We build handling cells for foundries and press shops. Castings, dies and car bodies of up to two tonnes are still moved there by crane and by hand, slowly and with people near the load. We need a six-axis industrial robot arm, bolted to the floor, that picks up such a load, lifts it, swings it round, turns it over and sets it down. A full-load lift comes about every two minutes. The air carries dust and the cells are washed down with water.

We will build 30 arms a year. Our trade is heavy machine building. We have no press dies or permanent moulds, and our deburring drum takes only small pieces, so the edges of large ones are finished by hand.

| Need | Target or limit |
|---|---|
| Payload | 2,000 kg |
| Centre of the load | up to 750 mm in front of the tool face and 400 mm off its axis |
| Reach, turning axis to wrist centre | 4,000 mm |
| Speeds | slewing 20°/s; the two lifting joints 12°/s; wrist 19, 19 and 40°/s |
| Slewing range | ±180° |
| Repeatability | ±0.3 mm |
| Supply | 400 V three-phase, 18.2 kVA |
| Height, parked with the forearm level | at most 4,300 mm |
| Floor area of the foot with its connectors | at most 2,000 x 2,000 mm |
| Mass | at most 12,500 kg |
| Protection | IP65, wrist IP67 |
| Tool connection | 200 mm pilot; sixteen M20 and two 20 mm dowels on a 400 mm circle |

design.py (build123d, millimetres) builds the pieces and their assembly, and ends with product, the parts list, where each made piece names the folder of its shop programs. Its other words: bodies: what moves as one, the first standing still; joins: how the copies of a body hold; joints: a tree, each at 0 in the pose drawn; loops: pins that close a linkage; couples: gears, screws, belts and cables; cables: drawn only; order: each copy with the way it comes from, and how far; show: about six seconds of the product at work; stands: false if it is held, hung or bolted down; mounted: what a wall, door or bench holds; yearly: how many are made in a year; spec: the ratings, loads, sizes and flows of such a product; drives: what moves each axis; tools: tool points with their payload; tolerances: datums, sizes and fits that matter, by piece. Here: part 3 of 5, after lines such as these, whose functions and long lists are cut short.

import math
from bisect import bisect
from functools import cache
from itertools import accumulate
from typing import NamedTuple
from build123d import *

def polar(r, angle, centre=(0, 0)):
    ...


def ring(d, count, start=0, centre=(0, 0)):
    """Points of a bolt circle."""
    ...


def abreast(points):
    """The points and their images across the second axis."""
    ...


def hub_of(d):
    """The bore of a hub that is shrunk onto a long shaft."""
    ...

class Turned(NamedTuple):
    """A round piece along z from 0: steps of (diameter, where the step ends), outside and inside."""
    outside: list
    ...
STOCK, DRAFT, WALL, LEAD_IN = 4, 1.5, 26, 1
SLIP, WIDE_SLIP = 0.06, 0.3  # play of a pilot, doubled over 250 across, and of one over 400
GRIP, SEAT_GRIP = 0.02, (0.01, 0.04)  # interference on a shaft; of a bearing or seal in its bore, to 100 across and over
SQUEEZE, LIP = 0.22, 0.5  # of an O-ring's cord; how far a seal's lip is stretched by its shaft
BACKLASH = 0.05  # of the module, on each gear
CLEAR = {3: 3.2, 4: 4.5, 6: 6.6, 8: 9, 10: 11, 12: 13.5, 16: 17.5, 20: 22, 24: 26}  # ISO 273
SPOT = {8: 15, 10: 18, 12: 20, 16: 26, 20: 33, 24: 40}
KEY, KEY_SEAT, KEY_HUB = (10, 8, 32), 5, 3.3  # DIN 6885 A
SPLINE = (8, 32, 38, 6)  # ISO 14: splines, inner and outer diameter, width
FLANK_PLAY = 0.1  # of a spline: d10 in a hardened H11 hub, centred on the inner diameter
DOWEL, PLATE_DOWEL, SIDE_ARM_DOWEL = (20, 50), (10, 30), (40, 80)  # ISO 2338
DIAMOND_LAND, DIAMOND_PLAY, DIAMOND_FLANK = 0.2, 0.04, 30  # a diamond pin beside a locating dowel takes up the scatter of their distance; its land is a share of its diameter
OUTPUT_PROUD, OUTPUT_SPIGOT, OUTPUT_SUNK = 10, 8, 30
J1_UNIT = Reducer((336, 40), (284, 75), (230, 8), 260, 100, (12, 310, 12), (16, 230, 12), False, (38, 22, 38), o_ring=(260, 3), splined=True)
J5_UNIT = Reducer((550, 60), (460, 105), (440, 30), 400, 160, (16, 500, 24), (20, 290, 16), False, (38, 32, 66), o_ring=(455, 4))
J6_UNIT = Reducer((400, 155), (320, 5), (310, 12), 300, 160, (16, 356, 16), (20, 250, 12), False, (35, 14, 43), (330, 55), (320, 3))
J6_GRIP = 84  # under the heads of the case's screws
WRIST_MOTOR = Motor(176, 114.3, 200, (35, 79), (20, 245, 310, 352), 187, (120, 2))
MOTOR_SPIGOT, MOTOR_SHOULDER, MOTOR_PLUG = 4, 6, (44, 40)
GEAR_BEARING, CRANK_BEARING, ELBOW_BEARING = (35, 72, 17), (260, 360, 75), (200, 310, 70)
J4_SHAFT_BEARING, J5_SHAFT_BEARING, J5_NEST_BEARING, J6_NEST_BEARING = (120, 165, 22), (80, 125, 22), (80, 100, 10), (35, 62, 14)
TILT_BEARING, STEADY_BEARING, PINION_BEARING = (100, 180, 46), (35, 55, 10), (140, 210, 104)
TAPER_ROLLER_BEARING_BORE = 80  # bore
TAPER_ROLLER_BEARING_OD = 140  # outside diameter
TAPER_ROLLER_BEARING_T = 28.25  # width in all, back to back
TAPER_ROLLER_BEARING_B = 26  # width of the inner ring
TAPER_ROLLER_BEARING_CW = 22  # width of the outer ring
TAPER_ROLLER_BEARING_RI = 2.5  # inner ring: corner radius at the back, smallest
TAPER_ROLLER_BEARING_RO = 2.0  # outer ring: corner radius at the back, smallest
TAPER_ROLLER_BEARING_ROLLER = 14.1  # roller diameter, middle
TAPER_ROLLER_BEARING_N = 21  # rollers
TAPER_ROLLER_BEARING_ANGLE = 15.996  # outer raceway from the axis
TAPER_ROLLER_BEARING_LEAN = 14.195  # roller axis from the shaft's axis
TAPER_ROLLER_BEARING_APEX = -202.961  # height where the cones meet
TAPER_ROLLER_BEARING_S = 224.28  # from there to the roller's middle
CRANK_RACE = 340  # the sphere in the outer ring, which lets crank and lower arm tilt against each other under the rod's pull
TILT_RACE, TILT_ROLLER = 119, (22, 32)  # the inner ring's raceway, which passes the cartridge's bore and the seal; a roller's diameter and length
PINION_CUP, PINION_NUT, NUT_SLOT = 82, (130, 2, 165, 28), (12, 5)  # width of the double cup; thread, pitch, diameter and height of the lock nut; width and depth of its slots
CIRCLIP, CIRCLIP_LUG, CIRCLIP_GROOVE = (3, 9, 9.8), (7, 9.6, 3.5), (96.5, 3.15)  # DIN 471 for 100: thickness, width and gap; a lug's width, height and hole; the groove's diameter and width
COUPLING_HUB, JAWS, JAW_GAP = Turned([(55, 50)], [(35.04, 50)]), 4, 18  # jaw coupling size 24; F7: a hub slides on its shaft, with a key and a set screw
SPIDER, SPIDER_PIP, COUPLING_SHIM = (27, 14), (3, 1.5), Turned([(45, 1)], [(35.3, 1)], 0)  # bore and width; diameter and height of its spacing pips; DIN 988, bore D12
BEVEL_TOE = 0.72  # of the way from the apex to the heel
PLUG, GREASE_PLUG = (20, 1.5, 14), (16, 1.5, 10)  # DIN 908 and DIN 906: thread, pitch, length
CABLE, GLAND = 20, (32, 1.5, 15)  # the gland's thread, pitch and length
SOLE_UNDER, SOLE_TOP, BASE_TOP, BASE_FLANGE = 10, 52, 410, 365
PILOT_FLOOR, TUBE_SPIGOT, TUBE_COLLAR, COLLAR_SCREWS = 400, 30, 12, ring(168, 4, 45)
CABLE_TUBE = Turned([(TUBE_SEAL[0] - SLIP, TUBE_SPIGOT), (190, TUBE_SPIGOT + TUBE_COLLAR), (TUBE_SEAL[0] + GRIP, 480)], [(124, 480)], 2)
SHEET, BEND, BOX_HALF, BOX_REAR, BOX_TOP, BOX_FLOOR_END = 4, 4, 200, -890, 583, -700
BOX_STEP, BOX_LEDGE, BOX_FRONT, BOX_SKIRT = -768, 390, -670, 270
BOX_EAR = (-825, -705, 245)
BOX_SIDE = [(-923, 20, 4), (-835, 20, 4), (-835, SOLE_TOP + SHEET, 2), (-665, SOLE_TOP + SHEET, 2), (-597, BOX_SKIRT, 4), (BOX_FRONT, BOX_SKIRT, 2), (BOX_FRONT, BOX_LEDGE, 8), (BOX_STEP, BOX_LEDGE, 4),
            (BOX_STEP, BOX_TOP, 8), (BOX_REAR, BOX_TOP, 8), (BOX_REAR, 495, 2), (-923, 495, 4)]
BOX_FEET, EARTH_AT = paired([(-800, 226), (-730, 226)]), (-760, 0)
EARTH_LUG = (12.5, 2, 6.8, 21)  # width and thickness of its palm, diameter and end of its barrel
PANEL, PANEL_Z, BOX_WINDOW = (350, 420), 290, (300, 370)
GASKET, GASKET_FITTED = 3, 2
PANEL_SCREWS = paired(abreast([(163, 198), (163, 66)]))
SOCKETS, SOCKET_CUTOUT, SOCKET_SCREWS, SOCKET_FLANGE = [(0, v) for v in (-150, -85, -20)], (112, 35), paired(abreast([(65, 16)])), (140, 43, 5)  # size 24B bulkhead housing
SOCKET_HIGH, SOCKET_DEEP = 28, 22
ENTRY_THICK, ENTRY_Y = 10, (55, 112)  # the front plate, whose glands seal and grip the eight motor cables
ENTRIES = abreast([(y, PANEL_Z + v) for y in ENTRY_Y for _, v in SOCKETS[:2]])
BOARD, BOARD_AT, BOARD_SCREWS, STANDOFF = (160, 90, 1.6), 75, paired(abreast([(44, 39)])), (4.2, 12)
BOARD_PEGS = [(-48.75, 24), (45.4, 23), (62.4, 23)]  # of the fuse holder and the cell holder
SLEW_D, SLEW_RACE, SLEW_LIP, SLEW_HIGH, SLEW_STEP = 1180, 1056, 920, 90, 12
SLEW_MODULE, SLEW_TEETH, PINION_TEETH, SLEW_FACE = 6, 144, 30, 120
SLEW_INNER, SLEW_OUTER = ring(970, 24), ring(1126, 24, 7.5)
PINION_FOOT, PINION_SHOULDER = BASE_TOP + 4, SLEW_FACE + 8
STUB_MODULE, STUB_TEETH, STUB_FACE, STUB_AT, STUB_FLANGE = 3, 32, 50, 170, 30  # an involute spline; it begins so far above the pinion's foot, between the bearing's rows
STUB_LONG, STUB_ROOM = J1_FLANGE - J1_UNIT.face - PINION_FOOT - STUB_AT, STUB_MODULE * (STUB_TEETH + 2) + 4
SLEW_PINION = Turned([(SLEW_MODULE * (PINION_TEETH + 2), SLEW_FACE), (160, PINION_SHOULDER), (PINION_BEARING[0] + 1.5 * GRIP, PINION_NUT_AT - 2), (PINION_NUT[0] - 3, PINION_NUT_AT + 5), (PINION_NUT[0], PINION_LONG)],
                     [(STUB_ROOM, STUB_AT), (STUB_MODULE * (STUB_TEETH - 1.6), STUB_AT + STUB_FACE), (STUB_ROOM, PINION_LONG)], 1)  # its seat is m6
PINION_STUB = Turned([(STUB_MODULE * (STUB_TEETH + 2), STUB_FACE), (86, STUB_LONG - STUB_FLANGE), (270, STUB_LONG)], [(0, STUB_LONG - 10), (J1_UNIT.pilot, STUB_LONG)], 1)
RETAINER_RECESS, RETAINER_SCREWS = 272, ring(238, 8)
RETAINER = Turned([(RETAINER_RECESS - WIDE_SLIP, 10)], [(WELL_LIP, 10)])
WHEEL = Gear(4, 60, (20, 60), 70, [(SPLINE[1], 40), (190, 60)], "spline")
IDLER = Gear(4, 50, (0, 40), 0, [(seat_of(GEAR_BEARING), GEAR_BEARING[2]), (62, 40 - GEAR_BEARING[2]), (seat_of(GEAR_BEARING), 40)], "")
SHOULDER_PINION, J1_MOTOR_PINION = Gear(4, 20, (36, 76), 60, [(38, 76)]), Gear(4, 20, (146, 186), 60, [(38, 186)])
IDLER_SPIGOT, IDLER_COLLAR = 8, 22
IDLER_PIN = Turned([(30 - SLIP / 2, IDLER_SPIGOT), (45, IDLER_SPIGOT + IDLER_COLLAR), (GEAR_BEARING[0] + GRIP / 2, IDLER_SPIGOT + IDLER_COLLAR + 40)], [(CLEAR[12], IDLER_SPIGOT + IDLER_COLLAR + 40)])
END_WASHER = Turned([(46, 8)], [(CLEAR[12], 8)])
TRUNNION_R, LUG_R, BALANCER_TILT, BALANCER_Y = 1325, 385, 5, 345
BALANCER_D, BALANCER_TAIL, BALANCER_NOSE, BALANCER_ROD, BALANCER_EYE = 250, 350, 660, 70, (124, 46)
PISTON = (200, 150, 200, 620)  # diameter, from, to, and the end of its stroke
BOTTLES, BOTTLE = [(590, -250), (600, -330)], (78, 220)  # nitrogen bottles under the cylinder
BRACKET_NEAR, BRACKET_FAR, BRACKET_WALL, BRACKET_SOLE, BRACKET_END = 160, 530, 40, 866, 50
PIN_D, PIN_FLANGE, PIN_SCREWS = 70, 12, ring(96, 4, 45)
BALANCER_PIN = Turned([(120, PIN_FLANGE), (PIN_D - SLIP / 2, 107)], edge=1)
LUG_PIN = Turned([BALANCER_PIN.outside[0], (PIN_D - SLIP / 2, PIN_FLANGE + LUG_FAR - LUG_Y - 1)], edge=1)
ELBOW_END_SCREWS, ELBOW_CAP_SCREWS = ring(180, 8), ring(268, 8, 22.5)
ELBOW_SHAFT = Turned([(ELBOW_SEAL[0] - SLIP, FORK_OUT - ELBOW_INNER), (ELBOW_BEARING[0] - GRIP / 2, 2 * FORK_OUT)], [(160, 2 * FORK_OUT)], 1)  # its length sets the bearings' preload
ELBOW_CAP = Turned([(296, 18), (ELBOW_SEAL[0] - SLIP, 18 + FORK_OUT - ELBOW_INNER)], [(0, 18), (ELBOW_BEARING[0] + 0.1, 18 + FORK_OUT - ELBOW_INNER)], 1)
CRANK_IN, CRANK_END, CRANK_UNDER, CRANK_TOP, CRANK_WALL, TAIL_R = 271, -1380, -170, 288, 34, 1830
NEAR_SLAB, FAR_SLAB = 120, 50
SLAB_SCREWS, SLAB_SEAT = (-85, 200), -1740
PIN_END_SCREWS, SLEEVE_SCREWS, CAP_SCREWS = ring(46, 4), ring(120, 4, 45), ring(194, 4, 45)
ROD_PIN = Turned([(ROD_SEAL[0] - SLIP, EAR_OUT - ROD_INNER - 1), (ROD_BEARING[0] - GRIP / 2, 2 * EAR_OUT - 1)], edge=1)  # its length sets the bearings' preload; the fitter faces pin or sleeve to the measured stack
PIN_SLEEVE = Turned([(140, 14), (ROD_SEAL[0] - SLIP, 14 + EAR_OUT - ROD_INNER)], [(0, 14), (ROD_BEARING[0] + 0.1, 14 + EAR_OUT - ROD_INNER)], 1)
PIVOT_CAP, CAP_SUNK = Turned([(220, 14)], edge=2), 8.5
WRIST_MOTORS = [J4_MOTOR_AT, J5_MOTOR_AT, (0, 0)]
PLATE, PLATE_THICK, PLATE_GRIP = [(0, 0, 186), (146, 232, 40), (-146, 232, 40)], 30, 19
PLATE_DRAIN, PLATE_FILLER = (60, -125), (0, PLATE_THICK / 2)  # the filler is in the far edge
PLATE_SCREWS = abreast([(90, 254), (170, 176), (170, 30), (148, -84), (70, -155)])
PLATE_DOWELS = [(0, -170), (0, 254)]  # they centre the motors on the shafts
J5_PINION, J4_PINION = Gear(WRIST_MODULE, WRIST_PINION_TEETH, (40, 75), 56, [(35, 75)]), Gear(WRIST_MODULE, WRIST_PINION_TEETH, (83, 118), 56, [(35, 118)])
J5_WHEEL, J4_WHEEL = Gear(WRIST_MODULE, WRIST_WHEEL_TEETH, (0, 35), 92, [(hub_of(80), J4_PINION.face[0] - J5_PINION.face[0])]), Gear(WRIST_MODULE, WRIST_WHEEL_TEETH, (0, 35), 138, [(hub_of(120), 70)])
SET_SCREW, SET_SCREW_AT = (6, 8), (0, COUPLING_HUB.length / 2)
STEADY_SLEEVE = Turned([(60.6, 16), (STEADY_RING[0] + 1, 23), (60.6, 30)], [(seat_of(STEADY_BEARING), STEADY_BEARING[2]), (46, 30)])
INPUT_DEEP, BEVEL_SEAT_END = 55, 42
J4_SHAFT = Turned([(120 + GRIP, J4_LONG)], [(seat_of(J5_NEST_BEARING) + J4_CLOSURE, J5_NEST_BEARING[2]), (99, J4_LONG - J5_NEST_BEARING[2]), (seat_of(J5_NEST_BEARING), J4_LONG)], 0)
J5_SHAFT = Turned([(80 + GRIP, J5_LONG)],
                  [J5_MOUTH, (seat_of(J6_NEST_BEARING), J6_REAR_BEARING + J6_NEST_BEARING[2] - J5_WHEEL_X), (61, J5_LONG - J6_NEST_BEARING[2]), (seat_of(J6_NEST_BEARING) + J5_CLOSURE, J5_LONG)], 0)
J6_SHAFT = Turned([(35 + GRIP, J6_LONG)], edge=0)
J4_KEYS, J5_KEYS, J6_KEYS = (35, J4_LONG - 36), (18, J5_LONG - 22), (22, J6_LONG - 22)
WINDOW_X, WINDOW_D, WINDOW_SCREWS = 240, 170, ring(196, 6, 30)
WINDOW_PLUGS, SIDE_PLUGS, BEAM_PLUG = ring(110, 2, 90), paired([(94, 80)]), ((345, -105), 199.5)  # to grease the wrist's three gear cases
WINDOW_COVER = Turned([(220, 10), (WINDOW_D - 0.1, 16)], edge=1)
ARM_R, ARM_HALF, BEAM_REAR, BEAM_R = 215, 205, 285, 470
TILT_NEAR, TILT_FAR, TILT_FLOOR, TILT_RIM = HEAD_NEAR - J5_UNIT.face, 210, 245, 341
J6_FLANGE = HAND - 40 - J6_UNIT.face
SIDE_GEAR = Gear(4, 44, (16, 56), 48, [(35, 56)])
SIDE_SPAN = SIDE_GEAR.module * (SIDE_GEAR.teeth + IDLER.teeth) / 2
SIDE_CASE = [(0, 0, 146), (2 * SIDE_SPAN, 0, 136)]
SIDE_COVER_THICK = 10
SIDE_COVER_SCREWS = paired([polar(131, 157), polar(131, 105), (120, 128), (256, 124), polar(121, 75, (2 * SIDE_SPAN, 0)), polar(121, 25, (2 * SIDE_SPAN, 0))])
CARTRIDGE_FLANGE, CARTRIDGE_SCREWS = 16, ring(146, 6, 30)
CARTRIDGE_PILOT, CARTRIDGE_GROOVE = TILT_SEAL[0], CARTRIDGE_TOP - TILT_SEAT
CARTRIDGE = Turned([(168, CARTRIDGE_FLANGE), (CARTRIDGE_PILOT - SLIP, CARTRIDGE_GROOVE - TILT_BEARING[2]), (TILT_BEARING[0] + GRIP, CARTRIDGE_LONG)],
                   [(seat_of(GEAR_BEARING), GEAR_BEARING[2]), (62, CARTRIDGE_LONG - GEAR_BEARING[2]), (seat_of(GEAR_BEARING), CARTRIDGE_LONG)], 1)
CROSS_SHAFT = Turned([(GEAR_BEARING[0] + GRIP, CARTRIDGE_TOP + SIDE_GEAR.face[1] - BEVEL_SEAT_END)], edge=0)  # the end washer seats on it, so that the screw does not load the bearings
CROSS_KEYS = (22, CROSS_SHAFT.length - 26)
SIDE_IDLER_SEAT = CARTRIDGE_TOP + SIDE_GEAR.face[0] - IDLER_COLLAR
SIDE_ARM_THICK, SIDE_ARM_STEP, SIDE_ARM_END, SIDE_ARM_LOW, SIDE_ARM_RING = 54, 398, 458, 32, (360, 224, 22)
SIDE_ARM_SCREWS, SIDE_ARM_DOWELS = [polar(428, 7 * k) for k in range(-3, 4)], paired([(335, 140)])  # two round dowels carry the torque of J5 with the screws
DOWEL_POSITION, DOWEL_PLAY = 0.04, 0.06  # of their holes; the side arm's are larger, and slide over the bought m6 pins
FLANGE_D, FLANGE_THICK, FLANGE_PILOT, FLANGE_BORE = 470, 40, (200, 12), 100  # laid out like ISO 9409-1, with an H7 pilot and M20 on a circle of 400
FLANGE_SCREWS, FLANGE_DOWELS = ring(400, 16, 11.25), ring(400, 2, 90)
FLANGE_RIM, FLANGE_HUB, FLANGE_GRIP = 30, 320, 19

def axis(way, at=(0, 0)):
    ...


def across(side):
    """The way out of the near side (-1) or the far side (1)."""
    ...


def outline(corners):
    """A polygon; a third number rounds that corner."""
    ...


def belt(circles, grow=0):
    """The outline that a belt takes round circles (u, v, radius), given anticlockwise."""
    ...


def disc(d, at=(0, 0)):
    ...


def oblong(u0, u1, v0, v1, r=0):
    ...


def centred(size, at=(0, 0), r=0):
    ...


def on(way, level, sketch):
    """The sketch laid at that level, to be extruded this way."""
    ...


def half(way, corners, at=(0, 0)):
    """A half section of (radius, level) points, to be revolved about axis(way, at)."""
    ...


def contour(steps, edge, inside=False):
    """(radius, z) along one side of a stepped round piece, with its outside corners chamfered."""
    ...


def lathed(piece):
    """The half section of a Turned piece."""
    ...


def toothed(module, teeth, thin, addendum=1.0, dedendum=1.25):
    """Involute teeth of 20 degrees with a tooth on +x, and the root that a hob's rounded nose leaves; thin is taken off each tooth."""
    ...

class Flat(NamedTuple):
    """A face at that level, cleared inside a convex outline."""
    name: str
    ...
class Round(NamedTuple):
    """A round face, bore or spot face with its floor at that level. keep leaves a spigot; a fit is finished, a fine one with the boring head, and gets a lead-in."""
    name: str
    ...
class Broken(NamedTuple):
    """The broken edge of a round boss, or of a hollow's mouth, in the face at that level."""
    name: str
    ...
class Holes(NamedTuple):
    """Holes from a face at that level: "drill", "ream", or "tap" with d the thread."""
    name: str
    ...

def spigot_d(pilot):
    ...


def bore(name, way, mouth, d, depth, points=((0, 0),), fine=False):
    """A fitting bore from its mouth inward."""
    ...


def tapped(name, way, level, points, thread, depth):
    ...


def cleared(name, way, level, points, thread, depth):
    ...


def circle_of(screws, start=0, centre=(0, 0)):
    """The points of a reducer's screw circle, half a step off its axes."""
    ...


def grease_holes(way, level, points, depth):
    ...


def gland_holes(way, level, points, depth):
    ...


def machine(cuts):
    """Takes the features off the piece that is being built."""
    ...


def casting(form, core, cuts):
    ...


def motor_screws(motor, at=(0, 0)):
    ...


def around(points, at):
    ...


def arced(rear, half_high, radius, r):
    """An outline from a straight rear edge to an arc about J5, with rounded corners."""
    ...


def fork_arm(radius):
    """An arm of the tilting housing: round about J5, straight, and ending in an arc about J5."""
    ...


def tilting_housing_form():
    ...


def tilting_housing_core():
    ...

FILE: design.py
def tilting_housing_cuts():
    shafts, idler = [(0, 0), (2 * SIDE_SPAN, 0)], [(SIDE_SPAN, 0)]
    return [Flat("face for the side arm", "-Y", TILT_NEAR, oblong(BEAM_REAR - 8, BEAM_R + 14, -ARM_HALF - 8, ARM_HALF + 8, 12)),
            bore("side arm dowels", "-Y", TILT_NEAR, SIDE_ARM_DOWEL[0], SIDE_ARM_DOWEL[1] / 2, SIDE_ARM_DOWELS, fine=True),
            Flat("rim", "+Y", TILT_RIM, belt(SIDE_CASE, 6)),
            Round("seats of the cartridges", "+Y", TILT_FLOOR, CARTRIDGE.outside[0][0] + 6, points=shafts),
            bore("cartridge bores", "+Y", TILT_FLOOR, CARTRIDGE_PILOT, TILT_FLOOR - TILT_FAR + 1, shafts),
            Round("seat of the idler pin", "+Y", SIDE_IDLER_SEAT, 60, points=idler),
            bore("pilot of the idler pin", "+Y", SIDE_IDLER_SEAT, 30, IDLER_SPIGOT + 1, idler),
            Round("face for the J6 reducer", "+X", J6_FLANGE, J6_UNIT.flange[0] + 6),
            bore("pilot of the J6 reducer", "+X", J6_FLANGE, J6_UNIT.spigot[0], J6_UNIT.spigot[1] + 2),
            tapped("side arm screws", "-Y", TILT_NEAR, SIDE_ARM_SCREWS, 20, 41),
            tapped("cartridge screws", "+Y", TILT_FLOOR, [p for at in shafts for p in around(CARTRIDGE_SCREWS, at)], 10, 20),
            tapped("idler screw", "+Y", SIDE_IDLER_SEAT - IDLER_SPIGOT - 1, idler, 12, 24),
            grease_holes("+Z", BEAM_PLUG[1], BEAM_PLUG[:1], 25),
            tapped("cover screws", "+Y", TILT_RIM, SIDE_COVER_SCREWS, 8, 18),
            tapped("J6 screws", "+X", J6_FLANGE, circle_of(J6_UNIT.case_screws), 16, 30)]


def make_tilting_housing():
    return casting(tilting_housing_form(), tilting_housing_core(), tilting_housing_cuts())


@cache
def side_arm_form():
    with BuildPart() as arm:
        extrude(on("+Z", 8, fork_arm(SIDE_ARM_STEP)), SIDE_ARM_THICK - 8, taper=2 * DRAFT)
        fillet(arm.edges().group_by(Axis.Z)[-1], 12)
        extrude(on("+Z", 8, arced(BEAM_REAR, ARM_HALF - 6, SIDE_ARM_END, 20)), SIDE_ARM_LOW + 2 - 8, taper=2 * DRAFT)
        extrude([on("-Z", 8, pad) for pad in (disc(J5_UNIT.output), arced(BEAM_REAR + 6, ARM_HALF - 10, SIDE_ARM_END - 2, 20))], 8 + STOCK, taper=8)
    return arm.part


def side_arm_cuts():
    outer, inner, deep = SIDE_ARM_RING
    return [Round("face on the reducer", "-Z", 0, J5_UNIT.output + 8),
            Flat("face on the housing", "-Z", 0, oblong(BEAM_REAR, SIDE_ARM_END + 6, -ARM_HALF, ARM_HALF, 12)),
            bore("pilot on the reducer", "-Z", 0, J5_UNIT.pilot, 10),
            bore("dowels", "-Z", 0, SIDE_ARM_DOWEL[0] + DOWEL_PLAY, SIDE_ARM_DOWEL[1] / 2 + 2, SIDE_ARM_DOWELS, fine=True),
            Round("screw channel", "+Z", SIDE_ARM_THICK - deep, outer, deep + 1, keep=inner),
            Broken("outer edge of the channel", "+Z", SIDE_ARM_THICK, outer, True),
            Broken("inner edge of the channel", "+Z", SIDE_ARM_THICK, inner),
            Round("spot faces", "+Z", SIDE_ARM_LOW, SPOT[20], 3, SIDE_ARM_SCREWS),
            cleared("screws", "-Z", 0, circle_of(J5_UNIT.output_screws) + SIDE_ARM_SCREWS, 20, SIDE_ARM_LOW + 1)]


def make_side_arm():
    return casting(side_arm_form(), None, side_arm_cuts())


# ---- Turned pieces, shafts and gears
def turned(piece, cuts=()):
    with BuildPart() as part:
        revolve(lathed(piece), Axis.Z)
        machine(cuts)
    return part.part


def key_seats(d, places):
    """Closed keyways for DIN 6885 A keys, on +x."""
    return [Flat("keyway", "+X", d / 2 - KEY_SEAT, belt([(0, z + side * (KEY[2] - KEY[0]) / 2, KEY[0] / 2) for side in (-1, 1)])) for z in places]


def keyway(d, length, start=0):
    """The keyway of a hub with that bore, on +x."""
    return Solid.extrude(on("+Z", start, oblong(0, d / 2 + KEY_HUB, -KEY[0] / 2, KEY[0] / 2)), Vector(0, 0, length))


def spline(play=0, thin=0, short=0):
    """The section of a splined bore, or of its shaft with play in the bore and thinner, shorter splines."""
    count, d, outside, wide = SPLINE
    with BuildSketch() as sketch:
        Circle((d - play) / 2)
        with PolarLocations(outside / 4, count):
            Rectangle(outside / 2 - 2 * short, wide - thin)
    return sketch.face()


def gear_blank(gear):
    (start, end), length = gear.face, gear.inside[-1][1]
    return Turned([(gear.hub, start)] * (start > 0) + [(gear.module * (gear.teeth + 2), end)] + [(gear.hub, length)] * (length > end), gear.inside)


def tooth_gaps(module, teeth, thin=0):
    return Face(Wire.make_circle(module * (teeth + 4) / 2), [toothed(module, teeth, thin or BACKLASH * module, 1.05).outer_wire()])


def spur_gear(gear):
    with BuildPart() as part:
        revolve(lathed(gear_blank(gear)), Axis.Z)
        extrude(on("+Z", gear.face[0], tooth_gaps(gear.module, gear.teeth)), gear.face[1] - gear.face[0], mode=Mode.SUBTRACT)
        if gear.drive == "key":
            add(keyway(*gear.inside[0]), mode=Mode.SUBTRACT)
        if gear.drive == "spline":
            extrude(on("+Z", 0, spline()), gear.inside[0][1], mode=Mode.SUBTRACT)
    return part.part


def make_input_wheel():
    return spur_gear(WHEEL)


def make_idler():
    return spur_gear(IDLER)


def make_j1_pinion():
    return spur_gear(J1_MOTOR_PINION)


def make_shoulder_pinion():
    return spur_gear(SHOULDER_PINION)


def make_j4_pinion():
    return spur_gear(J4_PINION)


def make_j5_pinion():
    return spur_gear(J5_PINION)


def make_j4_wheel():
    return spur_gear(J4_WHEEL)


def make_j5_wheel():
    return spur_gear(J5_WHEEL)


def make_side_gear():
    return spur_gear(SIDE_GEAR)


def pinion_spline():
    """The section of the slew pinion's splined bore."""
    return toothed(STUB_MODULE, STUB_TEETH, 0, 1.2)


def make_slew_pinion():
    with BuildPart() as pinion:
        revolve(lathed(SLEW_PINION), Axis.Z)
        extrude(on("+Z", 0, tooth_gaps(SLEW_MODULE, PINION_TEETH)), SLEW_PINION.outside[0][1], mode=Mode.SUBTRACT)
        extrude(on("+Z", STUB_AT, pinion_spline()), STUB_FACE, mode=Mode.SUBTRACT)
    return pinion.part


def pinion_stub_cuts():
    return [cleared("screws", "+Z", STUB_LONG, circle_of(J1_UNIT.output_screws), 16, STUB_FLANGE + 1)]


def make_pinion_stub():
    with BuildPart() as stub:
        revolve(lathed(PINION_STUB), Axis.Z)
        extrude(on("+Z", 0, tooth_gaps(STUB_MODULE, STUB_TEETH, FLANK_PLAY)), STUB_FACE, mode=Mode.SUBTRACT)
        machine(pinion_stub_cuts())
    return stub.part


def bearing_retainer_cuts():
    return [flange_holes(RETAINER, RETAINER_SCREWS, 8)]


def make_bearing_retainer():
    return turned(RETAINER, bearing_retainer_cuts())


def cable_tube_cuts():
    return [cleared("screws", "-Z", TUBE_SPIGOT, COLLAR_SCREWS, 8, TUBE_COLLAR + 1)]


def make_cable_tube():
    return turned(CABLE_TUBE, cable_tube_cuts())


def make_idler_pin():
    return turned(IDLER_PIN)


def make_end_washer():
    return turned(END_WASHER)


def make_steady_sleeve():
    return turned(STEADY_SLEEVE)


def flange_holes(piece, points, thread, name="flange screws"):
    """Screw holes through the first step of a turned piece."""
    return cleared(name, "-Z", 0, points, thread, piece.outside[0][1] + 1)


def balancer_pin_cuts():
    return [flange_holes(BALANCER_PIN, PIN_SCREWS, 10)]


def make_balancer_pin():
    return turned(BALANCER_PIN, balancer_pin_cuts())


def make_lug_pin():
    return turned(LUG_PIN, balancer_pin_cuts())


def elbow_shaft_cuts():
    return [tapped("preload screws", "+Z", ELBOW_SHAFT.length, ELBOW_END_SCREWS, 10, 24)]


def make_elbow_shaft():
    return turned(ELBOW_SHAFT, elbow_shaft_cuts())


def elbow_cap_cuts():
    return [flange_holes(ELBOW_CAP, ELBOW_CAP_SCREWS, 10), flange_holes(ELBOW_CAP, ELBOW_END_SCREWS, 10, "preload screws")]


def make_elbow_cap():
    return turned(ELBOW_CAP, elbow_cap_cuts())


def rod_pin_cuts():
    return [tapped("preload screws", "+Z", ROD_PIN.length, PIN_END_SCREWS, 10, 24)]


def make_rod_pin():
    return turned(ROD_PIN, rod_pin_cuts())


def pin_sleeve_cuts():
    return [flange_holes(PIN_SLEEVE, SLEEVE_SCREWS, 8), flange_holes(PIN_SLEEVE, PIN_END_SCREWS, 10, "preload screws")]


def make_pin_sleeve():
    return turned(PIN_SLEEVE, pin_sleeve_cuts())


def pivot_cap_cuts():
    return [Round("counterbores", "-Z", CAP_SUNK, SPOT[8], CAP_SUNK + 1, CAP_SCREWS), cleared("screws", "-Z", CAP_SUNK, CAP_SCREWS, 8, PIVOT_CAP.length - CAP_SUNK + 1)]


def make_pivot_cap():
    return turned(PIVOT_CAP, pivot_cap_cuts())


def window_cover_cuts():
    return [flange_holes(WINDOW_COVER, WINDOW_SCREWS, 8), grease_holes("-Z", 0, WINDOW_PLUGS, WINDOW_COVER.length + 1)]


def make_window_cover():
    return turned(WINDOW_COVER, window_cover_cuts())


def cartridge_cuts():
    return [flange_holes(CARTRIDGE, CARTRIDGE_SCREWS, 10)]


def make_cartridge():
    d, wide = CIRCLIP_GROOVE
    with BuildPart() as cartridge:
        revolve(lathed(CARTRIDGE), Axis.Z)
        revolve(half("Z", [(d / 2, CARTRIDGE_GROOVE), (d, CARTRIDGE_GROOVE), (d, CARTRIDGE_GROOVE + wide), (d / 2, CARTRIDGE_GROOVE + wide)]), Axis.Z, mode=Mode.SUBTRACT)
        machine(cartridge_cuts())
    return cartridge.part


def cross_shaft_cuts():
    return [*key_seats(GEAR_BEARING[0], CROSS_KEYS), tapped("end screw", "+Z", CROSS_SHAFT.length, [(0, 0)], 12, 28)]


def make_cross_shaft():
    return turned(CROSS_SHAFT, cross_shaft_cuts())


def j4_shaft_cuts():
    return key_seats(J4_SHAFT_BEARING[0], J4_KEYS)


def make_j4_shaft():
    return turned(J4_SHAFT, j4_shaft_cuts())


def j5_shaft_cuts():
    return key_seats(J5_SHAFT_BEARING[0], J5_KEYS)


def make_j5_shaft():
    return turned(J5_SHAFT, j5_shaft_cuts())


def j6_shaft_cuts():
    return key_seats(J6_NEST_BEARING[0], J6_KEYS)


def make_j6_shaft():
    return turned(J6_SHAFT, j6_shaft_cuts())


# ---- Plates and sheet
def plate(sketch, thick, cuts=()):
    with BuildPart() as part:
        extrude(on("+Z", 0, sketch), thick)
        machine(cuts)
    return part.part


def pierced(sketch, *windows):
    return Face(sketch.outer_wire(), [window.outer_wire() for window in windows])


def discs(d, points):
    return [disc(d, at) for at in points]


def motor_plate_cuts():
    screws, edge = [p for at in WRIST_MOTORS for p in motor_screws(WRIST_MOTOR, at)], PLATE[0][2]
    return [bore("motor pilots", "+Z", PLATE_THICK, WRIST_MOTOR.pilot, PLATE_THICK + 0.5, WRIST_MOTORS),
            Round("counterbores", "+Z", PLATE_GRIP, SPOT[10], PLATE_THICK - PLATE_GRIP + 1, PLATE_SCREWS),
            tapped("motor screws", "+Z", PLATE_THICK, screws, 12, 23),
            Holes("dowels", "-Z", 0, PLATE_DOWELS, PLATE_DOWEL[0], PLATE_DOWEL[1] / 2 + 2, "ream"),
            cleared("plate screws", "+Z", PLATE_GRIP, PLATE_SCREWS, 10, PLATE_GRIP + 1),
            grease_holes("+Z", PLATE_THICK, [PLATE_DRAIN], PLATE_THICK + 1),
            Holes("filler", "-X", -edge, [PLATE_FILLER], GREASE_PLUG[0] - GREASE_PLUG[1], edge - WRIST_MOTOR.pilot / 2 + 2),
            grease_holes("-X", -edge, [PLATE_FILLER], GREASE_PLUG[2] + 4)]


def make_motor_plate():
    return plate(belt(PLATE), PLATE_THICK, motor_plate_cuts())


def side_cover_outline():
    return pierced(belt(SIDE_CASE, -1), *discs(CLEAR[8], SIDE_COVER_SCREWS))


def side_cover_cuts():
    return [grease_holes("+Z", SIDE_COVER_THICK, SIDE_PLUGS, SIDE_COVER_THICK + 1)]


def make_side_cover():
    return plate(side_cover_outline(), SIDE_COVER_THICK, side_cover_cuts())


def tool_flange_cuts():
    inner, (pilot, deep) = circle_of(J6_UNIT.output_screws), FLANGE_PILOT
    return [Round("relief behind the rim", "-Z", FLANGE_THICK - FLANGE_RIM, FLANGE_D + 30, FLANGE_THICK - FLANGE_RIM, keep=FLANGE_HUB),
            Broken("rear edge of the rim", "-Z", FLANGE_THICK - FLANGE_RIM, FLANGE_D),
            Broken("rear edge of the hub", "-Z", 0, FLANGE_HUB),
            Broken("rim's front edge", "+Z", FLANGE_THICK, FLANGE_D),
            bore("pilot on the reducer", "-Z", 0, J6_UNIT.pilot, 10),
            Broken("inner edge of the bore", "-Z", 10, FLANGE_BORE, True),
            bore("tool pilot", "+Z", FLANGE_THICK, pilot, deep),
            Broken("outer edge of the bore", "+Z", FLANGE_THICK - deep, FLANGE_BORE, True),
            Round("counterbores", "+Z", FLANGE_GRIP, SPOT[20], FLANGE_THICK - FLANGE_GRIP + 1, inner),
            Broken("edges of the counterbores", "+Z", FLANGE_THICK, SPOT[20], True, inner),
            cleared("reducer screws", "+Z", FLANGE_GRIP, inner, 20, FLANGE_GRIP + 1),
            tapped("tool screws", "+Z", FLANGE_THICK, FLANGE_SCREWS, 20, FLANGE_RIM + 1),
            Holes("tool dowels", "+Z", FLANGE_THICK, FLANGE_DOWELS, DOWEL[0], FLANGE_RIM + 1, "ream")]


def make_tool_flange():
    return plate(pierced(disc(FLANGE_D), disc(FLANGE_BORE)), FLANGE_THICK, tool_flange_cuts())


def weight_outline(stock=0):
    with BuildSketch() as sketch:
        add(oblong(-TAIL_R - 10, CRANK_END + stock, CRANK_UNDER, CRANK_TOP))
        Circle(TAIL_R, mode=Mode.INTERSECT)
        fillet([v for v in sketch.vertices() if v.X < SLAB_SEAT and abs(v.Y) > 100], 12)
    return sketch.face()


def weight_cuts(thick):
    screws = [(y, thick / 2) for y in SLAB_SCREWS]
    return [Flat("seat on the crank", "+X", CRANK_END, oblong(CRANK_UNDER - 12, CRANK_TOP + 12, -12, thick + 12, 12)),
            Round("counterbores", "-X", SLAB_SEAT, SPOT[24], TAIL_R + SLAB_SEAT, screws),
            *(cleared("screws", way, level, screws, 24, (CRANK_END - SLAB_SEAT) / 2 + 1) for way, level in (("+X", CRANK_END), ("-X", SLAB_SEAT)))]


def make_thick_weight():
    return plate(weight_outline(), NEAR_SLAB, weight_cuts(NEAR_SLAB))


def make_thin_weight():
    return plate(weight_outline(), FAR_SLAB, weight_cuts(FAR_SLAB))


def box_back_cuts():
    return [tapped("panel screws", "-X", BOX_REAR, around(PANEL_SCREWS, (0, PANEL_Z)), 4, SHEET + 1)]


def make_box_back():
    inner, floor, roof = BOX_REAR + SHEET, SOLE_TOP + SHEET, BOX_TOP - SHEET
    profile = [(BOX_FLOOR_END, SOLE_TOP), (BOX_FLOOR_END, floor), (inner, floor, BEND), (inner, roof, BEND), (BOX_STEP, roof), (BOX_STEP, BOX_TOP), (BOX_REAR, BOX_TOP, BEND + SHEET), (BOX_REAR, SOLE_TOP, BEND + SHEET)]
    with BuildPart() as back:
        extrude(on("+Y", -BOX_HALF, outline(profile)), 2 * BOX_HALF)
        extrude(on("+Z", SOLE_TOP, pierced(oblong(*BOX_EAR[:2], -BOX_EAR[2], BOX_EAR[2], 10), *discs(CLEAR[10], BOX_FEET))), SHEET)
        extrude(on("+Z", SOLE_TOP, disc(CLEAR[8], EARTH_AT)), SHEET, mode=Mode.SUBTRACT)
        extrude(on("+X", BOX_REAR, centred(BOX_WINDOW, (0, PANEL_Z), 10)), SHEET, mode=Mode.SUBTRACT)
        machine(box_back_cuts())
    return back.part


def make_box_roof():
    top, wide = BOX_TOP - SHEET, BEND + SHEET
    profile = [(BOX_STEP, top), (BOX_STEP - SHEET, top), (BOX_STEP - SHEET, BOX_LEDGE - SHEET, wide), (BOX_FRONT - SHEET, BOX_LEDGE - SHEET, BEND), (BOX_FRONT - SHEET, BOX_SKIRT), (BOX_FRONT, BOX_SKIRT), (BOX_FRONT, BOX_LEDGE, wide), (BOX_STEP, BOX_LEDGE, BEND)]
    with BuildPart() as roof:
        extrude(on("+Y", -BOX_HALF, outline(profile)), 2 * BOX_HALF)
    return roof.part


def make_box_side():
    return plate(outline(BOX_SIDE), SHEET)


def box_front_outline():
    return oblong(-BOX_HALF, BOX_HALF, SOLE_TOP + SHEET, BOX_LEDGE - SHEET)


def box_front_cuts():
    return [gland_holes("+Z", ENTRY_THICK, ENTRIES, ENTRY_THICK + 1)]


def make_box_front():
    return plate(box_front_outline(), ENTRY_THICK, box_front_cuts())


def panel_gasket_outline():
    return pierced(centred(PANEL, r=8), centred(BOX_WINDOW, r=10), *discs(CLEAR[4], PANEL_SCREWS))


def make_panel_gasket():
    return plate(panel_gasket_outline(), GASKET)


def socket_panel_outline():
    return pierced(centred(PANEL, r=8), *discs(CLEAR[4], PANEL_SCREWS), *(centred(SOCKET_CUTOUT, at, 2) for at in SOCKETS))


def socket_panel_cuts():
    return [Holes("standoff holes", "+Z", SHEET, around(BOARD_SCREWS, (0, BOARD_AT)), STANDOFF[0], SHEET + 1, "ream"),
            tapped("socket screws", "+Z", SHEET, [p for at in SOCKETS for p in around(SOCKET_SCREWS, at)], 4, SHEET + 1)]


def make_socket_panel():
    return plate(socket_panel_outline(), SHEET, socket_panel_cuts())


def make_brake_board():
    return plate(pierced(centred(BOARD[:2]), *discs(CLEAR[3], BOARD_SCREWS), *discs(3, BOARD_PEGS)), BOARD[2])


# ---- Bought units
def revolved(corners):
    with BuildPart() as part:
        revolve(half("Z", corners), Axis.Z)
    return part.part


def make_o_ring(size):
    bore_d, cord = size
    with BuildPart() as o_ring:
        Torus((bore_d + cord) / 2, cord / 2)
    return o_ring.part


def groove(size, side):
    """The half section of an O-ring's groove in the face z = 0, toward that side."""
    bore_d, cord = size
    r, wide, deep = (bore_d + cord) / 2, 0.68 * cord, side * (1 - SQUEEZE) * cord
    return half("Z", [(r - wide, 0), (r + wide, 0), (r + wide, deep), (r - wide, deep)])


def shaft_key(d, z):
    """A key in its seat on +x."""
    return key_place(d, z) * make_key()


def key_place(d, z):
    return Plane((d / 2 - KEY_SEAT, 0, z), (0, 0, 1), (1, 0, 0)).location


def slewing_threads():
    return tapped("screws", "-Z", 0, SLEW_INNER, 20, 40)


def raceway(side):
    """The V in which the crossed rollers run, as seen by the inner ring (-1) or the outer (1)."""
    r, z = SLEW_RACE / 2 + side * 0.2, (SLEW_STEP + SLEW_HIGH) / 2
    return [(r, z - 14), (r + 14, z), (r, z + 14)]

def make_slewing_inner_ring():
    race, lip, top = SLEW_RACE / 2 - 0.2, spigot_d(SLEW_LIP) / 2, PINION_FOOT + SLEW_FACE - BASE_TOP
    with BuildPart() as inner:
        revolve(half("Z", [(410, 0), (lip - 14, 0), (lip - 14, -8), (lip, -8), (lip, 0), (race, 0), *raceway(-1), (race, SLEW_HIGH), (470, SLEW_HIGH), (470, top), (410, top)]), Axis.Z)
        extrude(on("+Z", 0, toothed(SLEW_MODULE, SLEW_TEETH, -BACKLASH * SLEW_MODULE, 1.25, 0.8)), top, mode=Mode.SUBTRACT)
        machine([slewing_threads()])
    return inner.part


def make_slewing_outer_ring():
    race, rim, top = SLEW_RACE / 2 + 0.2, spigot_d(SLEW_D) / 2, SLEW_STEP + SLEW_HIGH
    with BuildPart() as outer:
        revolve(half("Z", [(race, SLEW_STEP), (rim, SLEW_STEP), (rim, top - 1), (rim - 1, top), (race, top), *raceway(1)[::-1]]), Axis.Z)
        machine([cleared("screws", "-Z", SLEW_STEP, SLEW_OUTER, 20, SLEW_HIGH + 1)])
    return outer.part


def input_d(unit):
    return unit.shaft[0] + 24


def make_reducer_case(unit):
    flange, body, spigot, room = unit.flange[0] / 2, spigot_d(unit.body[0]) / 2, spigot_d(unit.spigot[0]) / 2, unit.output / 2 + 0.2
    thick, end, back = unit.flange[1], unit.flange[1] + unit.body[1], -unit.spigot[1]
    front = [(flange, thick - unit.nose[1]), (unit.nose[0] / 2, thick)] if unit.nose else [(flange, thick - 1), (flange - 1, thick)]
    inside = [(room, back)] if unit.through else [(room, OUTPUT_SUNK - 0.5), (input_d(unit) / 2 + 0.1, OUTPUT_SUNK - 0.5), (input_d(unit) / 2 + 0.1, back)]
    screws, thread = circle_of(unit.case_screws), unit.case_screws[0]
    with BuildPart() as case:
        revolve(half("Z", [(spigot - 1, back), (spigot, back + 1), (spigot, 0), (flange, 0), *front, (body, thick), (body, end - 1), (body - 1, end), (room, end), *inside]), Axis.Z)
        machine([cleared("screws", "-Z", 0, screws, thread, thick)])
        if unit.o_ring:
            revolve(groove(unit.o_ring, 1), Axis.Z, mode=Mode.SUBTRACT)
        if unit.nose:
            machine([Round("counterbores", "+Z", J6_GRIP, SPOT[thread], thick - J6_GRIP, screws)])
    return case.part


def output_holes(unit):
    screws, thread = circle_of(unit.output_screws), unit.output_screws[0]
    return cleared("screws", "+Z", unit.face, screws, thread, unit.face) if unit.through else tapped("screws", "+Z", unit.face, screws, thread, 2 * thread)


def make_reducer_output(unit):
    r, pilot, room, way = unit.output / 2, spigot_d(unit.pilot) / 2, input_d(unit) / 2 + 0.1, 0 if unit.shaft[2] else 48
    tip, deep = unit.face + OUTPUT_SPIGOT, unit.face / 2 + 0.5
    with BuildPart() as output:
        revolve(half("Z", [(room, OUTPUT_SUNK), (r, OUTPUT_SUNK), (r, unit.face), (pilot, unit.face), (pilot, tip - 1), (pilot - 1, tip), (way, tip), (way, deep), (room + 6, deep), (room + 6, deep - 21), (room, deep - 21)]), Axis.Z)
        machine([output_holes(unit)])
    return output.part


def input_thread(unit):
    return tapped("end screw", "-Z", -unit.shaft[1] - unit.shaft[2], [(0, 0)], 12, 28)


def make_reducer_input(unit):
    (d, shoulder, seat), r, deep = unit.shaft, input_d(unit) / 2, unit.face / 2
    collar = [(r, deep - 20), (r + 6, deep - 20), (r + 6, deep)]
    with BuildPart() as shaft:
        if unit.splined:
            revolve(half("Z", [(0, -shoulder), (r, -shoulder), *collar, (0, deep)]), Axis.Z)
            extrude(on("-Z", -shoulder, spline(SLIP / 2, FLANK_PLAY, 0.3)), seat)
            machine([input_thread(unit)])
        elif seat:
            fit = (hub_of(d) + GRIP / 2) / 2  # k6: the end screw draws the bevel wheel on, so no press loads the reducer's bearings
            revolve(half("Z", [(0, -shoulder - seat), (d / 2 - 1, -shoulder - seat), (fit, 1 - shoulder - seat), (fit, -shoulder), (r, -shoulder), *collar, (0, deep)]), Axis.Z)
            add(shaft_key(d, -shoulder - 19))
            machine([input_thread(unit)])
        else:
            revolve(half("Z", [(d / 2 + 1, -shoulder), (r, -shoulder), *collar, (48, deep), (48, INPUT_DEEP + 1), (d / 2, INPUT_DEEP + 1), (d / 2, 1 - shoulder)]), Axis.Z)
            add(keyway(d, INPUT_DEEP + shoulder, -shoulder), mode=Mode.SUBTRACT)
    return shaft.part


def motor_section(motor, inset=0):
    """The frame's square, with its corners hollowed for the screws."""
    with BuildSketch() as sketch:
        Rectangle(motor.square - 2 * inset, motor.square - 2 * inset)
        chamfer(sketch.vertices(), 0.16 * motor.square - inset)
        with Locations(*motor_screws(motor)):
            Circle(15, mode=Mode.SUBTRACT)
    return sketch.face()


def make_stator(motor):
    flange, stator = motor.lengths[:2]
    with BuildPart() as frame:
        extrude(on("-Z", 0, pierced(centred((motor.square,) * 2, r=12), *discs(CLEAR[12], motor_screws(motor)))), flange)
        extrude(on("-Z", -flange, motor_section(motor)), stator - flange)
        extrude(on("+Z", 0, disc(motor.pilot - SLIP)), MOTOR_SPIGOT)
        revolve(groove(motor.o_ring, -1), Axis.Z, mode=Mode.SUBTRACT)
        extrude(on("+X", motor.square / 2, disc(MOTOR_PLUG[0], (0, -motor.plug))), MOTOR_PLUG[1])
        fillet(frame.edges().group_by(Axis.X)[-1], 8)
        revolve(half("Z", [(0, 10), (25.1, 10), (25.1, -40), (0.3 * motor.square + 0.5, -40), (0.3 * motor.square + 0.5, 20 - stator), (15.1, 20 - stator), (15.1, -stator), (0, -stator)]), Axis.Z, mode=Mode.SUBTRACT)
    return frame.part


def rotor_thread(motor):
    return tapped("end screw", "+Z", motor.shaft[1], [(0, 0)], 12, 32)


def make_rotor(motor):
    (d, end), (_, stator, brake, _), r = motor.shaft, motor.lengths, 0.3 * motor.square
    seat = (d + GRIP / 2) / 2
    with BuildPart() as rotor:
        revolve(half("Z", [(0, end), (d / 2 - 1, end), (seat, end - 1), (seat, MOTOR_SHOULDER), (25, MOTOR_SHOULDER), (25, -41), (r, -41), (r, 21 - stator), (15, 21 - stator), (15, -brake - 20), (0, -brake - 20)]), Axis.Z)
        add(shaft_key(d, end - 22))
        machine([rotor_thread(motor)])
    return rotor.part


def make_brake(motor):
    stator, brake = motor.lengths[1:3]
    with BuildPart() as housing:
        extrude(on("-Z", -stator, pierced(motor_section(motor, 2), disc(30.2))), brake - stator)
        chamfer(housing.faces().sort_by(Axis.Z)[0].outer_wire().edges(), 2)
    return housing.part


def make_encoder(motor):
    brake, end = motor.lengths[2:]
    r = 0.4 * motor.square
    return revolved([(15.1, -brake), (r, -brake), (r, -end, 12), (0, -end), (0, -brake - 21), (15.1, -brake - 21)])


def bevel_cone(bevels, wheel):
    """A bevel gear's teeth, the radius and level of its heel, the way down its back cone, and the level of its front face."""
    module, *counts, _ = bevels
    teeth, mate = counts[::-1] if wheel else counts
    r, z = module * teeth / 2 - 0.1, module * mate / 2
    heel = Vector(-z, r).normalized() * 2.25 * module
    return teeth, r, z, heel, BEVEL_TOE * z + heel.Y


def make_bevel(bevels, wheel, shaft_d, hub_d):
    """One gear of a lapped bevel set, with its apex at the origin and its back toward +z. The spiral is so slight that the teeth push it
    onto its back in both senses; they end at the pitch cone"""
    (module, *_, back), bore_d = bevels, hub_of(shaft_d)
    teeth, r, z, heel, front = bevel_cone(bevels, wheel)
    with BuildPart() as gear:
        revolve(half("Z", [(bore_d / 2, front), (BEVEL_TOE * r + heel.X, front), (BEVEL_TOE * r, BEVEL_TOE * z), (r, z), (r + heel.X, z + heel.Y), (hub_d / 2, z + heel.Y), (hub_d / 2, back - 2),
                           (bore_d / 2 + 5, back - 2), (bore_d / 2 + 5, back), (bore_d / 2, back)]), Axis.Z)
        gap = [Vector(r + depth * heel.X, side * wide * module, z + depth * heel.Y) for depth, side, wide in ((-0.2, -1, 0.95), (0.55, -1, 0.35), (0.55, 1, 0.35), (-0.2, 1, 0.95))]
        cutter = Solid.make_loft([Wire.make_polygon([(p * share).rotate(Axis.Z, twist) for p in gap]) for share, twist in ((0.6, -6), (1.1, 3))], True)
        add([cutter.rotate(Axis.Z, 360 * k / teeth) for k in range(teeth)], mode=Mode.SUBTRACT)
        add(keyway(bore_d, back), mode=Mode.SUBTRACT)
    return gear.part


def make_ring(bearing, outer, taper=False):
    """One ring of a bearing; the rolling elements are drawn as a band on the inner ring."""
    d, outside, wide = bearing
    high, seat, way = (outside - d) / 2, (outside if outer else d) / 2, -1 if outer else 1
    back = [(seat + way * 0.5, wide), (seat, wide - 0.5), (seat, 0.5), (seat + way * 0.5, 0)]
    if taper:
        return revolved([*back, (d / 2 + 0.75 * high + 0.05 * outer, 0), (d / 2 + 0.45 * high + 0.05 * outer, wide)])
    with BuildPart() as race:
        revolve(half("Z", [*back, (seat + way * 0.3 * high, 0), (seat + way * 0.3 * high, wide)]), Axis.Z)
        with Locations((0, 0, wide / 2)):
            Torus((d + high) / 2, 0.28 * high + 0.04 * outer, mode=Mode.SUBTRACT if outer else Mode.ADD)
    return race.part


def make_taper_roller_bearing_outer_ring():
    slope = math.tan(math.radians(TAPER_ROLLER_BEARING_ANGLE))
    with BuildPart() as ring:
        Cylinder(TAPER_ROLLER_BEARING_OD / 2, TAPER_ROLLER_BEARING_CW, align=(Align.CENTER, Align.CENTER, Align.MIN))
        fillet(ring.edges().filter_by(GeomType.CIRCLE).sort_by(Axis.Z)[0], TAPER_ROLLER_BEARING_RO)
        Cone(0.04 - TAPER_ROLLER_BEARING_APEX * slope, 0.04 + (TAPER_ROLLER_BEARING_CW - TAPER_ROLLER_BEARING_APEX) * slope, TAPER_ROLLER_BEARING_CW, align=(Align.CENTER, Align.CENTER, Align.MIN), mode=Mode.SUBTRACT)
    return ring.part


def make_taper_roller_bearing_inner_ring():
    half = math.radians(TAPER_ROLLER_BEARING_ANGLE - TAPER_ROLLER_BEARING_LEAN)  # the roller's own taper
    slope = math.tan(math.radians(TAPER_ROLLER_BEARING_LEAN) - half)
    long = 0.68 * TAPER_ROLLER_BEARING_B
    low, high = TAPER_ROLLER_BEARING_T - 0.87 * TAPER_ROLLER_BEARING_B, TAPER_ROLLER_BEARING_T - 0.19 * TAPER_ROLLER_BEARING_B  # the raceway lies between two ribs
    r_low, r_high = (low - TAPER_ROLLER_BEARING_APEX) * slope + 0.05, (high - TAPER_ROLLER_BEARING_APEX) * slope + 0.05
    cage = (TAPER_ROLLER_BEARING_BORE + TAPER_ROLLER_BEARING_OD) / 4 + 0.2 * TAPER_ROLLER_BEARING_ROLLER
    flare = 0.41 * TAPER_ROLLER_BEARING_B * math.tan(math.radians(TAPER_ROLLER_BEARING_LEAN))
    with BuildPart() as ring:
        with Locations((0, 0, (low + high) / 2)):
            Cone(cage - flare, cage + flare, 0.82 * TAPER_ROLLER_BEARING_B)
            Cone(cage - flare - 0.12 * TAPER_ROLLER_BEARING_ROLLER, cage + flare - 0.12 * TAPER_ROLLER_BEARING_ROLLER, 0.82 * TAPER_ROLLER_BEARING_B, mode=Mode.SUBTRACT)
        with Locations(*[Rot(0, 0, 360 * k / TAPER_ROLLER_BEARING_N) * Pos(0, 0, TAPER_ROLLER_BEARING_APEX) * Rot(0, TAPER_ROLLER_BEARING_LEAN, 0) * Pos(0, 0, TAPER_ROLLER_BEARING_S) for k in range(TAPER_ROLLER_BEARING_N)]):
            Cone((TAPER_ROLLER_BEARING_S - long / 2) * math.tan(half), (TAPER_ROLLER_BEARING_S + long / 2) * math.tan(half), long)
        with BuildSketch(Plane.XZ):
            Polygon((TAPER_ROLLER_BEARING_BORE / 2, TAPER_ROLLER_BEARING_T - TAPER_ROLLER_BEARING_B), (r_low + 0.12 * TAPER_ROLLER_BEARING_ROLLER, TAPER_ROLLER_BEARING_T - TAPER_ROLLER_BEARING_B), (r_low + 0.12 * TAPER_ROLLER_BEARING_ROLLER, low), (r_low, low), (r_high, high),
                    (r_high + 0.35 * TAPER_ROLLER_BEARING_ROLLER, high), (r_high + 0.35 * TAPER_ROLLER_BEARING_ROLLER, TAPER_ROLLER_BEARING_T), (TAPER_ROLLER_BEARING_BORE / 2, TAPER_ROLLER_BEARING_T), align=None)
        revolve(axis=Axis.Z)
        fillet(ring.edges().filter_by(GeomType.CIRCLE).group_by(Axis.Z)[-1].sort_by(SortBy.RADIUS)[0], TAPER_ROLLER_BEARING_RI)
    return ring.part


def make_crank_ring(outer):
    """One ring of a spherical roller bearing; rollers and seals are drawn as a band on the inner ring"""
    d, outside, wide = CRANK_BEARING
    with BuildPart() as race:
        revolve(lathed(Turned([(outside, wide)], [(d, wide)])), Axis.Z)
        with Locations((0, 0, wide / 2)):
            Sphere(CRANK_RACE / 2 + 0.05 * outer, mode=Mode.SUBTRACT if outer else Mode.INTERSECT)
    return race.part


def make_tilt_ring(outer):
    """One ring of a cylindrical roller bearing NU. The inner ring has no ribs; the rollers stay in the outer ring, and are drawn as a band on it"""
    (d, outside, wide), (roller, long) = TILT_BEARING, TILT_ROLLER
    if not outer:
        return turned(Turned([(TILT_RACE, wide)], [(d, wide)], 1))
    rib = TILT_RACE + 1.5 * roller
    return turned(Turned([(outside, wide)], [(rib, (wide - long) / 2), (TILT_RACE + SLIP, (wide + long) / 2), (rib, wide)]))


def make_pinion_ring(outer):
    """The double cup of the pinion's bearing, or its two cones, back to back on their spacer; rollers and seals are drawn as a band on the cones"""
    d, outside, wide = PINION_BEARING
    high, end, gap = (outside - d) / 2, (wide - PINION_CUP) / 2, 0.05 * outer
    race = [(d / 2 + share * high + gap, z) for share, z in ((0.75, end), (0.5, wide / 2), (0.75, wide - end))]
    if outer:
        return revolved([*race, *((r, end + z) for r, z in contour([(outside, PINION_CUP)], 0.5)[::-1])])
    return revolved([(d / 2 + 0.4 * high, 0), *race, (d / 2 + 0.4 * high, wide), *contour([(d, wide)], 0.5, True)[::-1]])


def make_pinion_nut():
    (thread, _, d, high), (wide, deep) = PINION_NUT, NUT_SLOT
    with BuildPart() as nut:
        revolve(lathed(Turned([(d, high)], [(thread, high)], 1)), Axis.Z)
        with PolarLocations(d / 2, 4):
            Box(2 * deep, wide, 2 * high, mode=Mode.SUBTRACT)
    return nut.part


def make_circlip():
    """Sprung into its groove, with its gap toward -y."""
    (thick, wide, gap), (lug, high, hole), r = CIRCLIP, CIRCLIP_LUG, CIRCLIP_GROOVE[0] / 2
    aside = (gap + lug) / 2
    with BuildPart() as clip:
        with BuildSketch():
            with Locations((0, 0.2 * wide)):
                Circle(r + 0.8 * wide)
            with Locations(*abreast([(aside, -r)])):
                Rectangle(lug, 2 * high)
            Circle(r + high, mode=Mode.INTERSECT)
            Circle(r, mode=Mode.SUBTRACT)
            Rectangle(gap, 2 * r, align=(Align.CENTER, Align.MAX), mode=Mode.SUBTRACT)
            with Locations(*abreast([(aside, -math.sqrt((r + high - hole) ** 2 - aside ** 2))])):
                Circle(hole / 2, mode=Mode.SUBTRACT)
        extrude(amount=thick)
    return clip.part


def jaws(count, start):
    """The sections of a coupling's jaws, which are as wide as the spider's legs between them."""
    (d, _), (bore_d, _), spread = COUPLING_HUB.outside[0], COUPLING_HUB.inside[0], 45 / JAWS
    with BuildSketch() as sketch:
        with PolarLocations(0, count, start):
            Polygon((0, 0), polar(d, -spread), polar(d, spread), align=None)
        Circle(d / 2 - COUPLING_HUB.edge, mode=Mode.INTERSECT)
        Circle(bore_d / 2 + 1, mode=Mode.SUBTRACT)
    return sketch.faces()


def coupling_thread():
    return tapped("set screw", "-X", -COUPLING_HUB.outside[0][0] / 2, [SET_SCREW_AT], SET_SCREW[0], 10)


def make_coupling():
    """One hub; its shaft ends flush with the face from which the jaws stand toward +z."""
    with BuildPart() as hub:
        revolve(lathed(COUPLING_HUB), Axis.Z)
        add(keyway(*COUPLING_HUB.inside[0]), mode=Mode.SUBTRACT)
        extrude([on("+Z", COUPLING_HUB.length, jaw) for jaw in jaws(JAWS, 180 / JAWS)], (JAW_GAP + SPIDER[1]) / 2)
        machine([coupling_thread()])
    return hub.part


def make_spider():
    """About its middle plane, as it is squeezed between the jaws."""
    (bore_d, wide), (pip, high), d = SPIDER, SPIDER_PIP, COUPLING_HUB.outside[0][0]
    with BuildPart() as spider:
        extrude(on("+Z", -wide / 2, pierced(disc(d - 2), disc(bore_d))), wide)
        extrude([on("+Z", -wide / 2, jaw) for jaw in jaws(2 * JAWS, 0)], wide, mode=Mode.SUBTRACT)
        extrude([on("+Z", -wide / 2 - high, spot) for spot in discs(pip, ring(d - 8, 2 * JAWS, 90 / JAWS))], wide + 2 * high)
    return spider.part


def make_coupling_shim():
    return turned(COUPLING_SHIM)


def make_seal(seal):
    """A shaft seal to DIN 3760, open toward +z, with its lip as it is before the shaft goes in."""
    d, outside, wide = seal
    r, rim = d / 2, outside / 2
    return revolved([(rim - 1, 0), (rim, 1), (rim, wide), (rim - 3, wide), (rim - 3, 3), (r + 5, 3), (r + 5, 0.9 * wide), (r + 2, 0.9 * wide), (r - LIP, 0.7 * wide), (r + 2, 0)])


def make_balancer_cylinder():
    """Along x from its trunnions."""
    r, wide = BALANCER_D / 2, (BRACKET_FAR - BRACKET_NEAR) / 2 - BRACKET_WALL - 0.5
    with BuildPart() as cylinder:
        revolve(half("X", [(0, -BALANCER_TAIL), (r, -BALANCER_TAIL, 14), (r, BALANCER_NOSE, 14), (BALANCER_ROD / 2 + 0.05, BALANCER_NOSE), (BALANCER_ROD / 2 + 0.05, PISTON[3]), (PISTON[0] / 2 + 0.1, PISTON[3]), (PISTON[0] / 2 + 0.1, PISTON[1] - 2), (0, PISTON[1] - 2)]), Axis.X)
        extrude(on("+Y", -wide, disc(150)), 2 * wide)
        for side in (1, -1):
            extrude(on(across(-side), side * wide, disc(PIN_D)), 58, mode=Mode.SUBTRACT)
        (d, long), (x, low) = BOTTLE, BOTTLES[-1]
        extrude(on("+X", x - long / 2 - 40, oblong(-30, 30, low - 30, -r + 20, 8)), 60)
        for x, z in BOTTLES:
            revolve(half("X", [(0, x - long / 2), (d / 2, x - long / 2), (d / 2, x + long / 2, 30), (0, x + long / 2)], (0, z)), axis("X", (0, z)))
    return cylinder.part


def make_balancer_rod():
    eye, (d, wide) = TRUNNION_R - LUG_R, BALANCER_EYE
    with BuildPart() as rod:
        revolve(half("X", [(0, PISTON[1]), (PISTON[0] / 2, PISTON[1]), (PISTON[0] / 2, PISTON[2]), (BALANCER_ROD / 2, PISTON[2]), (BALANCER_ROD / 2, eye - 110), (wide / 2 - 1, eye - 90), (wide / 2 - 1, eye - 50), (0, eye - 50)]), Axis.X)
        extrude(on("+Y", -wide / 2, pierced(disc(d, (eye, 0)), disc(PIN_D, (eye, 0)))), wide)
    return rod.part


def make_socket():
    long, wide, thick = SOCKET_FLANGE
    with BuildPart() as socket:
        extrude(on("+Z", 0, pierced(centred((long, wide), r=4), *discs(CLEAR[4], SOCKET_SCREWS))), thick)
        extrude(on("+Z", thick, centred((long - 20, wide), r=6)), SOCKET_HIGH - thick)
        extrude(on("-Z", SOCKET_HIGH, centred((long - 28, wide - 8), r=3)), 12, mode=Mode.SUBTRACT)
        extrude([on("+Z", SOCKET_HIGH - 12, centred((13, 26), (15 * (k - 2.5), 0), 2)) for k in range(6)], 9)
        extrude(on("-Z", 0, centred((SOCKET_CUTOUT[0] - 2, SOCKET_CUTOUT[1] - 2), r=3)), SOCKET_DEEP)
    return socket.part


def make_standoff():
    return turned(Turned([STANDOFF], [(3, STANDOFF[1])], 0))


def make_dowel(size):
    return turned(Turned([size], edge=min(2, size[0] / 10)))


def make_diamond_pin(size):
    """The shank is pressed in like a dowel; the head bears on two lands, toward +x and -x."""
    d, long = size
    land = (d * math.sqrt(1 - DIAMOND_LAND ** 2) / 2, d * DIAMOND_LAND / 2)
    relief = outline([(0, land[1] + land[0] * math.tan(math.radians(DIAMOND_FLANK))), land, (d, land[1]), (d, d), (-d, d), (-d, land[1]), (-land[0], land[1])])
    with BuildPart() as pin:
        revolve(lathed(Turned([(d + GRIP, long / 2), (d - DIAMOND_PLAY, long)], edge=d / 10)), Axis.Z)
        extrude([on("+Z", long / 2, relief).rotate(Axis.Z, angle) for angle in (0, 180)], long / 2, mode=Mode.SUBTRACT)
    return pin.part


@cache
def make_key():
    with BuildPart() as key:
        with BuildSketch():
            SlotOverall(KEY[2], KEY[0])
        extrude(amount=KEY[1])
        chamfer(key.edges().filter_by(Plane.XY), 0.5)
    return key.part


def make_plug():
    d, _, long = PLUG
    with BuildPart() as plug:
        revolve(half("Z", [(0, -long), (d / 2 - 1, -long), (d / 2, 1 - long), (d / 2, 0), (12.5, 0), (12.5, 3.5), (12, 4), (0, 4)]), Axis.Z)
        with BuildSketch(Plane.XY.offset(4)):
            RegularPolygon(5, 6, major_radius=False)
        extrude(amount=-7.5, mode=Mode.SUBTRACT)
    return plug.part


def make_grease_plug():
    """Its taper of 1 in 16 is drawn straight"""
    d, _, long = GREASE_PLUG
    with BuildPart() as plug:
        revolve(half("Z", [(0, -long), (d / 2 - 1, -long), (d / 2, 1 - long), (d / 2, -1), (d / 2 - 1, 0), (0, 0)]), Axis.Z)
        with BuildSketch():
            RegularPolygon(d / 4, 6, major_radius=False)
        extrude(amount=-long / 2, mode=Mode.SUBTRACT)
    return plug.part


def make_earth_lug():
    """The wire leaves along +x."""
    wide, thick, d, end = EARTH_LUG
    with BuildPart() as lug:
        extrude(on("+Z", 0, pierced(belt([(0, 0, wide / 2), (end - 10, 0, d / 2)]), disc(8.4))), thick)
        extrude(on("-X", end, disc(d, (0, d / 2 + 0.2))), 11)
        extrude(on("-X", end, disc(d - thick, (0, d / 2 + 0.2))), 6, mode=Mode.SUBTRACT)
    return lug.part


def make_gland():
    d, _, long = GLAND
    with BuildPart() as gland:
        with BuildSketch():
            RegularPolygon(20.5, 6, major_radius=False)
        extrude(amount=8)
        revolve(half("Z", [(0, -long), (d / 2, -long), (d / 2, 4), (18, 4), (18, 30, 6), (0, 30)]), Axis.Z)
        extrude(on("+Z", -long, disc(CABLE + 0.4)), long + 30, mode=Mode.SUBTRACT)
    return gland.part
